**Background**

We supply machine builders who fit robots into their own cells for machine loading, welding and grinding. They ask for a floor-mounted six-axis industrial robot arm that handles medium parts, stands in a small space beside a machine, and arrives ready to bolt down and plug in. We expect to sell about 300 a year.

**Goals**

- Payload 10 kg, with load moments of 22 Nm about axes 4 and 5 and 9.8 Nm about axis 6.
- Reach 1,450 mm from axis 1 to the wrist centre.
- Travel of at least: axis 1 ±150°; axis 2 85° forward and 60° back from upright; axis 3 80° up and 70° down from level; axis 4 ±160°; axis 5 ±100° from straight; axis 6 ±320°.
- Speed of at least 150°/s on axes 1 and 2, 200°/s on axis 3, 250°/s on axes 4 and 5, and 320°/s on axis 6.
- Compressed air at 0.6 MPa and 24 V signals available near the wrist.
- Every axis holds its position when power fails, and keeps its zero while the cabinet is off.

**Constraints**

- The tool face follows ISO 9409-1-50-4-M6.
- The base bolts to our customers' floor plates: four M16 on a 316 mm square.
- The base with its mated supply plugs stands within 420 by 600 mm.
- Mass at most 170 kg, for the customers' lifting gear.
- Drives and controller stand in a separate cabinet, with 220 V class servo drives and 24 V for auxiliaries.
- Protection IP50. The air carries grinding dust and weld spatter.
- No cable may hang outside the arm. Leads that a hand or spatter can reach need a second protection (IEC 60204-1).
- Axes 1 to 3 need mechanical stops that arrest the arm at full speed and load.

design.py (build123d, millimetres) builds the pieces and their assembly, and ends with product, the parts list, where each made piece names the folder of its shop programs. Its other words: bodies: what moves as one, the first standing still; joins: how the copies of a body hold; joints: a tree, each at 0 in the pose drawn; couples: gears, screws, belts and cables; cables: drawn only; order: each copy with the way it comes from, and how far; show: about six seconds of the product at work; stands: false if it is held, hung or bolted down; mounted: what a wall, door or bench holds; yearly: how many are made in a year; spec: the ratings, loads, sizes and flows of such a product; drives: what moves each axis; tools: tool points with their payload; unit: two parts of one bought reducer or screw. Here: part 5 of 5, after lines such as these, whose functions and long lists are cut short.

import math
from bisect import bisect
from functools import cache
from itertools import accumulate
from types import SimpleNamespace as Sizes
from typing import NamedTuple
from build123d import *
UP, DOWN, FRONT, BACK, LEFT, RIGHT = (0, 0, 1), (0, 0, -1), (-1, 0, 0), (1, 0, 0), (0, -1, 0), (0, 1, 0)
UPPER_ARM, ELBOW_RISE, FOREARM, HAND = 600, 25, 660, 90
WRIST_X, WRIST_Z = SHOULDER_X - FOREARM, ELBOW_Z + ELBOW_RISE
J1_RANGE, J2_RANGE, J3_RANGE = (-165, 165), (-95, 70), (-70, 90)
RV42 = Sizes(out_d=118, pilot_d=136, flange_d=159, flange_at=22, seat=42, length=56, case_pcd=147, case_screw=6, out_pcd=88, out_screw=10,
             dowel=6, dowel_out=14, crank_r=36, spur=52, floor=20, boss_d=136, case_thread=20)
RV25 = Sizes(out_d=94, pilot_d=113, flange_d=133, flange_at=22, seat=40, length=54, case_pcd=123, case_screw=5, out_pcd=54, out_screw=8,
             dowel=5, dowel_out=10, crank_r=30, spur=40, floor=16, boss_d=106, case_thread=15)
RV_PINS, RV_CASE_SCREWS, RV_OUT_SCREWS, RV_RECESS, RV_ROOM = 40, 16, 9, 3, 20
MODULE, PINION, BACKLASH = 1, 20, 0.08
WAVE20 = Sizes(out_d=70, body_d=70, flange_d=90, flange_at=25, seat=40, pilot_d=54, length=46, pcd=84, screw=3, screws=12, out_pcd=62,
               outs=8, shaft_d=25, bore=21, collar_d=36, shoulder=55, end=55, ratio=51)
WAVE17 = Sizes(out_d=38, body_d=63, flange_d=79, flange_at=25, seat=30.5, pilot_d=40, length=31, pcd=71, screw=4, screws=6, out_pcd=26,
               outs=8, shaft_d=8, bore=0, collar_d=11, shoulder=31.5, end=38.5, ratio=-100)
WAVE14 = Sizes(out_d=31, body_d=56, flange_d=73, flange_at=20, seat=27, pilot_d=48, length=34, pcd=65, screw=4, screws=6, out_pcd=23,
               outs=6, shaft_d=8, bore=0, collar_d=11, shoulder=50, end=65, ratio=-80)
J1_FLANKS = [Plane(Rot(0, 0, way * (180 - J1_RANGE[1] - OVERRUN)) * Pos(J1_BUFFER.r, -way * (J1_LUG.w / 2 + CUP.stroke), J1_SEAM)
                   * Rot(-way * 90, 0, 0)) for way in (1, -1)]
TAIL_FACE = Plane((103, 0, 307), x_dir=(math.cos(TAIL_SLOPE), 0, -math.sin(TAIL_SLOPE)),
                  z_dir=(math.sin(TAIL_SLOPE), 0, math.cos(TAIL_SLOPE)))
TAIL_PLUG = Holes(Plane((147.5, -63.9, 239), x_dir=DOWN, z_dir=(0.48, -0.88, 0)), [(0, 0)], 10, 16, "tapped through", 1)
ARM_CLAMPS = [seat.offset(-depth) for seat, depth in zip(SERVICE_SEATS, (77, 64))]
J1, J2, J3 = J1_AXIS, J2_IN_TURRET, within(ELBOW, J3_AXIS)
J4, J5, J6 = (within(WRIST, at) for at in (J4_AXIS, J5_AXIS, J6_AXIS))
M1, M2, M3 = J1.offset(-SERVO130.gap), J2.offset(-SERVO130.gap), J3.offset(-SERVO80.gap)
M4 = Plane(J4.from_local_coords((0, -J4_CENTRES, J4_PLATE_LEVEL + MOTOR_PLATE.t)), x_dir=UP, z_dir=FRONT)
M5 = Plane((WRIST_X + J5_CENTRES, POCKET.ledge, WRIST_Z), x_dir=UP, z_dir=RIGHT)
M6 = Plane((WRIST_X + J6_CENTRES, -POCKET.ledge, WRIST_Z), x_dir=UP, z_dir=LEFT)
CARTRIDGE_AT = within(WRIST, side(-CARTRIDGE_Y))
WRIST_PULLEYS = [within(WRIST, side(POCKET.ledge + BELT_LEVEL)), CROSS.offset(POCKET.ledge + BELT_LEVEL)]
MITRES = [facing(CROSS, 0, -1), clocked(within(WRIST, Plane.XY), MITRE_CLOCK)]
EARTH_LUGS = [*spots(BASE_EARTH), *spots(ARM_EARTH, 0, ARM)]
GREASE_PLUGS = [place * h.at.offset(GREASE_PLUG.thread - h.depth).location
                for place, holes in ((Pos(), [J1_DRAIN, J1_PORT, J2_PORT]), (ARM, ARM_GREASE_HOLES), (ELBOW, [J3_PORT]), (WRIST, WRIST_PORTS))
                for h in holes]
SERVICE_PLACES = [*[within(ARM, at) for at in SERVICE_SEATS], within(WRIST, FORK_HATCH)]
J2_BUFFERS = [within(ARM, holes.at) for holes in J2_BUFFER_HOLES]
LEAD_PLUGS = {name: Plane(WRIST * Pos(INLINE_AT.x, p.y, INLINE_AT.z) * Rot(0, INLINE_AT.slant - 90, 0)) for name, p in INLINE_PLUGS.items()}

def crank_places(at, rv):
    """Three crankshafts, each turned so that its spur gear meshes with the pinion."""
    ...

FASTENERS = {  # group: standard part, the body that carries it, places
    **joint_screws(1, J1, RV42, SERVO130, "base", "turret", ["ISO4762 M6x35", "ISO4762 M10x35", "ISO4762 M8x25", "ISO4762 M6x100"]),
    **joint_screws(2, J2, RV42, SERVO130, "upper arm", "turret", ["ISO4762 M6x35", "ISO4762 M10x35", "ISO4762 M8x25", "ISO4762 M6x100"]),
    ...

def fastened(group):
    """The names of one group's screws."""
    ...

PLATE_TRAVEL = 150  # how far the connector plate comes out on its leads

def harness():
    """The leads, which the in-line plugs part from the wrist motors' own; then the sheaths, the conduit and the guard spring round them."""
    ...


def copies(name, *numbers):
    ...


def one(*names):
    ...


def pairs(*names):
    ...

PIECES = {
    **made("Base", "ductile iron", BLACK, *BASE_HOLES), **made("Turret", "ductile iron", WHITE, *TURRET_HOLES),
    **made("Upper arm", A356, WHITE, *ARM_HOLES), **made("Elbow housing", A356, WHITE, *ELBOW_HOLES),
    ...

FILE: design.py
def cycloidal_joint(n):
    """The copies of one of the first three joints."""
    size, rv, motor, k = ("Small", "RV25", "J3", 1) if n == 3 else ("Large", "RV42", "Large", n)
    j = Sizes(case=[f"{rv} case-{k}", *copies(f"{rv} main bearing", 2 * k - 1, 2 * k), f"{rv} lip seal-{k}"],
              carrier=[f"{rv} carrier-{k}", *copies(f"{rv} cycloid disc", 2 * k - 1, 2 * k)],
              cranks=copies(f"{rv} crankshaft", 3 * k - 2, 3 * k - 1, 3 * k), rotor=f"{motor} rotor-{k}",
              frame=[*one(f"J{n} stator", f"J{n} brake", f"J{n} encoder"), f"{motor} oil seal-{k}"],
              gear=f"{size} input gear-{k}", dowel=f"{size} dowel-{k}", case_ring=f"{size} case O-ring-{k}",
              carrier_ring=f"{size} carrier O-ring-{k}", motor_ring=f"{size} motor O-ring-{k}")
    j.n, j.at, j.rv = n, (J1, J2, J3)[n - 1], RV25 if n == 3 else RV42
    j.with_case, j.with_carrier = [*j.case, j.case_ring], [*j.carrier, *j.frame, j.dowel, j.carrier_ring, j.motor_ring]
    return j


C1, C2, C3 = CYCLOIDAL = [cycloidal_joint(n) for n in (1, 2, 3)]
FRAMES = {4: one("J4 stator", "J4 brake", "J4 encoder"), **{n: [f"Wrist {part}-{n - 4}" for part in ("stator", "brake", "encoder")]
                                                            for n in (5, 6)}}
NECK_WASHERS, LEAD_PLUG_COPIES = copies("Neck washer", *range(1, WAVE20.outs + 1)), one(*[f"{name} plug" for name in LEAD_PLUGS])
ROTORS = {4: "J4 rotor-1", 5: "Wrist rotor-1", 6: "Wrist rotor-2"}
BODIES = {
    "base": ["Base-1", *C1.with_case],
    "turret": [*one("Turret", "Guide tube", "Guide bush", "Shoulder grommet", "Shoulder felt", "Tail cover", "Blanking plug", "J2 stop",
                    "Short power plug", "Long power plug"), *copies("Grease plug", 2, 3), *C1.with_carrier, *C2.with_carrier],
    "upper arm": ["Upper arm-1", *pairs("Service cover", "Service gasket", "Small clamp", "Small liner", "J2 buffer", "J3 buffer"),
                  *copies("Grease plug", 4, 5), "Earth lug-2", "Toothed washer-2", *C2.with_case, *C3.with_case],
    "elbow": [*one("Elbow housing", "Elbow grommet", "Elbow felt", "Bowl seal", "Bolting ring", "J3 stop", "Hatch cover", "Hatch gasket",
                   "J4 carrier", "J4 motor plate", "J4 reducer case", "J4 belt", "J3 cable gland"), "Grease plug-6", "Wrist dowel-4",
              *copies("Motor post", 1, 2, 3, 4), *C3.with_carrier, *FRAMES[4]],
    "fork": [*one("Fork", "J4 reducer output", "Wrist dowel", "Cable sleeve", "Sleeve bush", "J5 reducer case", "J5 belt", "J6 belt",
                  "Wrist bearing outer", "Blanking grommet", "Tool socket", "Air distributor", "Vent elbow"), "Service cover-3",
             "Service gasket-3", "Wrist dowel-5", *NECK_WASHERS, *LEAD_PLUG_COPIES, *pairs("Side cover", "Side gasket", "Motor plate"),
             *FRAMES[5], *FRAMES[6]],
    "wrist": [*one("Wrist housing", "J5 reducer output", "Bearing housing", "Cartridge O-ring", "Wrist bearing inner", "J6 reducer case",
                   "J6 O-ring", "Shaft seal"), "Wrist dowel-2", *copies("Grease plug", 7, 8), *pairs("Shaft bearing outer")],
    "flange": [*one("Tool flange", "J6 reducer output"), "Wrist dowel-3"],
    **{f"J{j.n} rotor": [j.rotor, j.gear] for j in CYCLOIDAL},
    **{f"J{j.n} crank {k + 1}": [crank] for j in CYCLOIDAL for k, crank in enumerate(j.cranks)},
    **{f"J{n} rotor": [rotor, f"Motor pulley-{n - 3}", f"Pulley rim-{n - 3}"] for n, rotor in ROTORS.items()},
    "J4 input": one("J4 wave generator", "J4 pulley"), "J5 input": one("J5 wave generator", "Wrist pulley", "Pulley key", "End washer"),
    "J6 input": ["J6 wave generator-1", "Mitre gear-2", "Mitre key-2", "Shim-2"],
    "cross shaft": [*one("Cross shaft", "Mitre gear", "Mitre key", "Shim"), "Wrist pulley-2", "Pulley key-2", "End washer-2",
                    *pairs("Shaft bearing inner")]}
for group, (_, carrier, _) in FASTENERS.items():
    BODIES[carrier] += fastened(group)


def hinge(name, fixed, moves, at, axis, *limits):
    return {"name": name, "type": "hinge", "on": fixed, "moves": moves, "at": [round(v, 3) for v in Vector(at)], "axis": list(axis),
            **({"range": list(limits)} if limits else {})}


def put(names, way=None, travel=40, **more):
    return {"put": [names] if isinstance(names, str) else names,
            **({"from": [round(v, 4) for v in Vector(way)], "travel": travel} if way else {}), **more}


def drive_in(group, travel=45):
    return put(fastened(group), Plane(FASTENERS[group][2][0]).z_dir, travel)


def bench(name, *steps):
    return {"group": name, "steps": list(steps)}


def grease_plug(k, travel=40):
    return put(f"Grease plug-{k}", Plane(GREASE_PLUGS[k - 1]).z_dir, travel)


def earth(k, group, travel):
    return [*[put(f"{name}-{k}", Plane(EARTH_LUGS[k - 1]).z_dir, travel) for name in ("Earth lug", "Toothed washer")],
            drive_in(group, travel)]


def reducer_into_case(j):
    name = f"J{j.n} reducer"
    return [bench(name, put([*j.case, *j.carrier, *j.cranks]), put(j.case_ring, in_place="opened"), put(j.dowel, -j.at.z_dir)),
            put(f"@{name}", -j.at.z_dir, 120), drive_in(f"J{j.n} case", 90)]


def motor_into_joint(j, travel):
    name = f"J{j.n} motor"
    return [drive_in(f"J{j.n} carrier", travel), put(j.motor_ring, -j.at.z_dir, 15),
            bench(name, put([*j.frame, j.rotor]), put(j.gear, j.at.z_dir), drive_in(f"J{j.n} gear", 130)),
            put(f"@{name}", -j.at.z_dir, travel), drive_in(name, travel)]


def small_motor(n, plate):
    at, k = (M4, M5, M6)[n - 4], n - 3
    return [bench(f"pulley {k}", put(f"Motor pulley-{k}"), put(f"Pulley rim-{k}", at.z_dir)),
            bench(f"J{n} motor", put([*FRAMES[n], ROTORS[n]]), put(plate, at.z_dir), drive_in(f"J{n} motor", 130),
                  put(f"@pulley {k}", at.z_dir), drive_in(f"J{n} rotor pulley", 15))]


def wave(n):
    return put(one(f"J{n} reducer case", f"J{n} reducer output", f"J{n} wave generator"))


def wrist_pulley(k, shaft):
    at = WRIST_PULLEYS[k - 1]
    return [put(f"Pulley key-{k}", at.x_dir), put(f"Wrist pulley-{k}", at.z_dir), put(f"End washer-{k}", at.z_dir), drive_in(f"{shaft} pulley")]


def mitre_gear(k, shaft):
    at = MITRES[k - 1]
    return [put(f"Shim-{k}", at.z_dir), put(f"Mitre key-{k}", at.x_dir), put(f"Mitre gear-{k}", at.z_dir), drive_in(f"{shaft} mitre", 15)]


def close_flank(k, way):
    return [put(f"Side gasket-{k}", way), put(f"Side cover-{k}", way), drive_in(f"cover {k}")]


def arm_clamp(k):
    return [*[put(f"Small {name}-{k}", ARM_CLAMPS[k - 1].z_dir, 110) for name in ("liner", "clamp")], drive_in(f"arm clamp {k}", 110)]


def close_hatch(k):
    return [*[put(f"Service {name}-{k}", SERVICE_PLACES[k - 1].z_dir) for name in ("gasket", "cover")], drive_in(f"service {k}")]


# The harness grows with the robot, from the base up: each hairpin is laid and greased in its open well, and its leads are drawn through
# the next link, before that link goes on. A split liner, bush or grommet goes in at its step, round the leads
ORDER = [
    # base and J1
    put("Base-1"), grease_plug(1), *[put(f"J1 buffer-{k}", at.z_dir) for k, at in enumerate(J1_FLANKS, 1)], *earth(1, "base earth", 170),
    put("Large liner-1", UP, 180), put(pairs("Large clamp"), UP, 180), drive_in("base clamps", 180), put("Cable shelf-1", UP, 110),
    drive_in("shelf", 110),
    *reducer_into_case(C1), put("Felt ring-1", UP),
    bench("guide", put("Guide tube-1"), put("Guide bush-1", UP)),
    bench("turret", put("Turret-1"), put("@guide", DOWN), drive_in("guide"), put("Shoulder grommet-1", LEFT, 130), grease_plug(2, 110),
          grease_plug(3, 110), put(C1.carrier_ring, DOWN, 15), put([C2.carrier_ring, "Shoulder felt-1"], RIGHT, 40)),
    put("@turret", UP, 80), *motor_into_joint(C1, 480), put("Short power plug-1", path=[[-7, 0, 0], [0, -200, 0]]),
    # upper arm and J2
    bench("upper arm", put("Upper arm-1"), put(pairs("J3 buffer"), LEFT), *reducer_into_case(C2), *reducer_into_case(C3), grease_plug(4),
          grease_plug(5), *earth(2, "arm earth", 110),
          *[step for k, at in enumerate(J2_BUFFERS, 1) for step in (put(f"J2 buffer-{k}", at.z_dir), drive_in(f"J2 buffer {k}"))]),
    put("@upper arm", RIGHT, 80), *motor_into_joint(C2, 320),
    put("Long power plug-1", path=[[round(8 * v, 2) for v in J2.x_dir], [0, -100, 0]]), *arm_clamp(1), *arm_clamp(2),
    put("J2 stop-1", UP), drive_in("J2 stop"),
    # elbow and J3
    bench("elbow", put("Elbow housing-1"), put("Elbow grommet-1", FRONT, 220), put("Wrist dowel-4", FRONT), grease_plug(6, 80),
          put("J3 cable gland-1", LEFT, 60), put("J3 stop-1", RIGHT), drive_in("J3 stop"), put([C3.carrier_ring, "Elbow felt-1"], RIGHT)),
    put("@elbow", LEFT, 80), put("Bowl seal-1", (-0.5, -1, 0), 80), put("Bolting ring-1", LEFT, 120), *motor_into_joint(C3, 200),
    # J4 and the fork
    *small_motor(4, "J4 motor plate-1"),
    bench("J4 drive", wave(4), put("J4 carrier-1", BACK, 70), drive_in("J4 case"), put("J4 pulley-1", BACK), drive_in("J4 input pulley"),
          put(copies("Motor post", 1, 2, 3, 4), BACK), put("@J4 motor", BACK, 60), drive_in("J4 posts", 130),
          put("J4 belt-1", in_place="wound")),
    put("@J4 drive", path=[[-6, 0, 0], [0, 0, 13], [-200, 0, 0]]), drive_in("J4 mouth", 60),
    bench("fork", put("Fork-1"), put("Wrist dowel-1", BACK, 60)), put("@fork", FRONT, 80),
    put(NECK_WASHERS, FRONT, 340), drive_in("J4 output", 340),
    put("Cable sleeve-1", FRONT, 450), drive_in("sleeve", 340),
    put("Sleeve bush-1", path=[[-20, 0, 0], [0, 100, 0]]), put("Blanking grommet-1", FRONT, 130),
    # wrist, J5 and J6; the mitre gears' room gets 60 cm3 of the reducers' soft grease, in at one plug until it shows at the other
    bench("wrist", put("Wrist housing-1"), put("Wrist dowel-2", RIGHT), grease_plug(7), grease_plug(8)), put("@wrist", FRONT, 120),
    bench("J5 drive", wave(5), put("Wrist dowel-5", LEFT), *wrist_pulley(1, "J5 input")), put("@J5 drive", RIGHT, 60), drive_in("J5 case"),
    drive_in("J5 output", 100),
    bench("cross shaft", put("Cross shaft-1"), put(one("Shaft bearing inner", "Shaft bearing outer"), RIGHT)),
    bench("cartridge", put("Bearing housing-1"), put(one("Wrist bearing inner", "Wrist bearing outer"), RIGHT),
          put("Cartridge O-ring-1", in_place="opened"), put("Shaft seal-1", RIGHT), put("@cross shaft", RIGHT, 70),
          put(["Shaft bearing inner-2", "Shaft bearing outer-2"], LEFT), *wrist_pulley(2, "cross shaft"), *mitre_gear(1, "cross shaft")),
    put("@cartridge", LEFT, 70), drive_in("cartridge"),
    bench("J6 drive", wave(6), put("J6 O-ring-1", in_place="opened"), *mitre_gear(2, "J6 input")), put("@J6 drive", DOWN, 80),
    drive_in("J6 case"), bench("flange", put("Tool flange-1"), put("Wrist dowel-3", UP)), put("@flange", DOWN), drive_in("J6 output"),
    *small_motor(5, "Motor plate-1"), put("@J5 motor", RIGHT, 140), drive_in("J5 plate"), *small_motor(6, "Motor plate-2"),
    put("@J6 motor", LEFT, 140), drive_in("J6 plate"), put(one("J5 belt", "J6 belt"), in_place="wound"),
    put(one("Tool socket", "Air distributor", "Vent elbow"), UP), drive_in("socket"),
    put(LEAD_PLUG_COPIES, path=[[20, 0, -22], [0, 130, 0]]),
    # covers, and the connector plate last
    *close_flank(1, RIGHT), *close_flank(2, LEFT), *close_hatch(1), *close_hatch(2), *close_hatch(3),
    put("Hatch gasket-1", RIGHT), put("Hatch cover-1", RIGHT), drive_in("hatch"), put("Tail cover-1", TAIL_FACE.z_dir), drive_in("tail"),
    put("Blanking plug-1", TAIL_PLUG.at.z_dir),
    bench("connector plate", put("Connector plate-1"), put(copies("Standoff", 1, 2, 3, 4), BACK), put("Air inlet-1", BACK),
          *[put(one(f"{name} housing", f"{name} hood"), BACK) for name in ("Connector", "Signal")],
          drive_in("connectors", 120), put("Encoder board-1", FRONT), drive_in("board")),
    put("Connector gasket-1", BACK), put("@connector plate", BACK, PLATE_TRAVEL), drive_in("plate")]

product = {
    "name": "Six-axis industrial robot arm, 10 kg, 1450 mm",
    "yearly": 300,
    "pieces": PIECES,
    "bodies": BODIES,
    "joins": [*[[j.dowel, j.carrier[0], "press"] for j in CYCLOIDAL],
              *[[f"Wrist dowel-{k}", seat, "press"]
                for k, seat in enumerate(one("Fork", "Wrist housing", "Tool flange", "Elbow housing", "J5 reducer case"), 1)],
              ["Felt ring-1", "Base-1", "glue"], ["Shoulder felt-1", "Turret-1", "glue"], ["Elbow felt-1", "Elbow housing-1", "glue"],
              ["Bowl seal-1", "Elbow housing-1", "glue"],
              *[[buffer, seat, "glue"] for n, seat in ((1, "Base-1"), (3, "Upper arm-1")) for buffer in pairs(f"J{n} buffer")],
              ["Guide bush-1", "Guide tube-1", "press"], ["Sleeve bush-1", "Cable sleeve-1", "press"],
              ["Shoulder grommet-1", "Turret-1", "snap"], ["Elbow grommet-1", "Elbow housing-1", "snap"],
              ["Blanking grommet-1", "Fork-1", "snap"], *[[f"Pulley rim-{k}", f"Motor pulley-{k}", "press"] for k in (1, 2, 3)],
              *[[f"Standoff-{k}", "Connector plate-1", "press"] for k in (1, 2, 3, 4)],
              ["Wrist bearing inner-1", "Bearing housing-1", "press"], ["Shaft seal-1", "Bearing housing-1", "press"],
              *[[ring, "Cross shaft-1", "press"] for ring in pairs("Shaft bearing inner")]],
    "joints": [
        hinge("J1", "base", "turret", J1.origin, UP, *J1_RANGE), hinge("J2", "turret", "upper arm", J2.origin, RIGHT, *J2_RANGE),
        hinge("J3", "upper arm", "elbow", J3.origin, RIGHT, *J3_RANGE),
        hinge("J4", "elbow", "fork", J4.origin, BACK, -180, 180), hinge("J5", "fork", "wrist", J5.origin, RIGHT, -25, 205),
        hinge("J6", "wrist", "flange", J6.origin, UP, -360, 360),
        *[hinge(f"J{j.n} rotor", carrier, f"J{j.n} rotor", at.origin, at.z_dir)
          for j, carrier, at in zip(CYCLOIDAL, ("turret", "turret", "elbow"), (M1, M2, M3))],
        *[hinge(f"J{j.n} crank {k + 1}", carrier, f"J{j.n} crank {k + 1}", (place * Pos(0, 0, 30)).position, j.at.z_dir)
          for j, carrier in zip(CYCLOIDAL, ("turret", "turret", "elbow")) for k, place in enumerate(crank_places(j.at, j.rv))],
        hinge("J4 input", "elbow", "J4 input", J4.origin, BACK), hinge("J4 rotor", "elbow", "J4 rotor", M4.origin, BACK),
        hinge("J5 input", "fork", "J5 input", J5.origin, RIGHT), hinge("J5 rotor", "fork", "J5 rotor", M5.origin, RIGHT),
        hinge("J6 input", "wrist", "J6 input", J6.origin, UP), hinge("cross shaft", "wrist", "cross shaft", CARTRIDGE_AT.origin, RIGHT),
        hinge("J6 rotor", "fork", "J6 rotor", M6.origin, RIGHT)],
    "couples": [
        *[{"follows": f"J{j.n} crank {k + 1}", "drive": f"J{j.n}", "ratio": way * RV_PINS,
           "between": [crank, j.case[0] if j is C2 else j.carrier[1]], "unit": True} for j, way in zip(CYCLOIDAL, (1, 1, -1))
          for k, crank in enumerate(j.cranks)],
        *[{"follows": f"J{j.n} rotor", "drive": f"J{j.n} crank 1", "ratio": -j.rv.spur / PINION, "between": [j.gear, j.cranks[0]]}
          for j in CYCLOIDAL],
        *[{"follows": f"J{n} input", "drive": f"J{n}", "ratio": w.ratio, "between": one(f"J{n} wave generator", f"J{n} reducer output"),
           "unit": True} for n, w in ((4, WAVE20), (5, WAVE17), (6, WAVE14))],
        *[{"follows": f"J{n} rotor", "drive": f"J{n} input", "between": [f"Motor pulley-{n - 3}", pulley],
           "belt": f"J{n} belt-1"} for n, pulley in ((4, "J4 pulley-1"), (5, "Wrist pulley-1"))],
        {"follows": "cross shaft", "drive": "J6 input", "ratio": -1, "between": copies("Mitre gear", 1, 2)},
        {"follows": "J6 rotor", "drive": "cross shaft", "between": ["Motor pulley-3", "Wrist pulley-2"], "belt": "J6 belt-1"}],
    # Rated torque is the lesser of the reducer's rating and motor x ratio x efficiency (0.8 cycloidal, 0.7 to 0.75 strain wave).
    # Speed is that at 3000 rpm (J1 to J3), 5000 rpm (J4) and 6000 rpm. The drives hold the peaks to these figures, the reducers' repeated
    # peaks (J5's motor would give 84), which ask 1.0 Nm of the J4 belt and 0.75 at most of the others.
    # The controller ramps all axes together, in a controlled stop too, so that the load's centre gets 1.5 g at most. With 10 kg at 224 beyond J5
    # that is 16.6 rad/s2 at J3: J4's bearing is tilted with 170 Nm of its 187, and J5 holds 57 Nm of its 70.
    # A stop on the brakes alone gives 200 and 67 Nm, under the bearing's static limit of 510 and the J5 unit's momentary one of 143.
    "drives": [
        {"joint": "J1", "by": [C1.frame[0], C1.rotor], "rated": 412, "peak": 1029, "speed": 170, "brake": True},
        {"joint": "J2", "by": [C2.frame[0], C2.rotor], "rated": 412, "peak": 1029, "speed": 170, "brake": True},
        {"joint": "J3", "by": [C3.frame[0], C3.rotor], "rated": 200, "peak": 600, "speed": 223, "brake": True},
        {"joint": "J4", "by": [FRAMES[4][0], ROTORS[4]], "rated": 33, "peak": 73, "speed": 290, "brake": True},
        {"joint": "J5", "by": [FRAMES[5][0], ROTORS[5]], "rated": 30, "peak": 70, "speed": 288, "brake": True},
        {"joint": "J6", "by": [FRAMES[6][0], ROTORS[6]], "rated": 10, "peak": 30, "speed": 360, "brake": True, "with": "J5"}],
    "tools": [{"on": "Tool flange-1", "at": [WRIST_X, 0, WRIST_Z - HAND], "payload_kg": 10}],
    "cables": harness(),
    "order": ORDER,
    "show": [
        {"move": {"J1": -60, "J2": -45, "J3": -5, "J5": 50}, "seconds": 1.2},
        {"move": {"J2": -62, "J3": -8, "J5": 70, "J6": 90}, "seconds": 0.6},
        {"move": {"J1": 20, "J2": 15, "J3": 20, "J4": 90, "J5": 140, "J6": -120}, "seconds": 1.4},
        {"move": {"J1": 110, "J2": -20, "J3": 45, "J4": -95, "J5": 40, "J6": 180}, "seconds": 1.3},
        {"move": {"J2": -40, "J3": -42, "J4": 0, "J5": 82, "J6": 270}, "seconds": 0.9},
        {"move": {"J1": 0, "J2": 0, "J3": 0, "J5": 0, "J6": 0}, "seconds": 1.3}],
    "stands": False,
    "mounted": ["Base-1"],
    "spec": {"grams": 140000,
             "ip": 50,  # felt in the seams of J1 to J3, a skirt over J4's, and a gasket under each cover of a room with leads or belts
             "volts": 220, "mates": [["Tool flange-1", "PCD 50"]],
             "loads": [{"on": "Tool flange-1", "newtons": 100, "way": [0, 0, -1], "at": [WRIST_X, 0, WRIST_Z - HAND]},
                       *[{"joint": joint, "newton_metres": moment} for joint, moment in (("J4", 22), ("J5", 22), ("J6", 9.8))]]}}
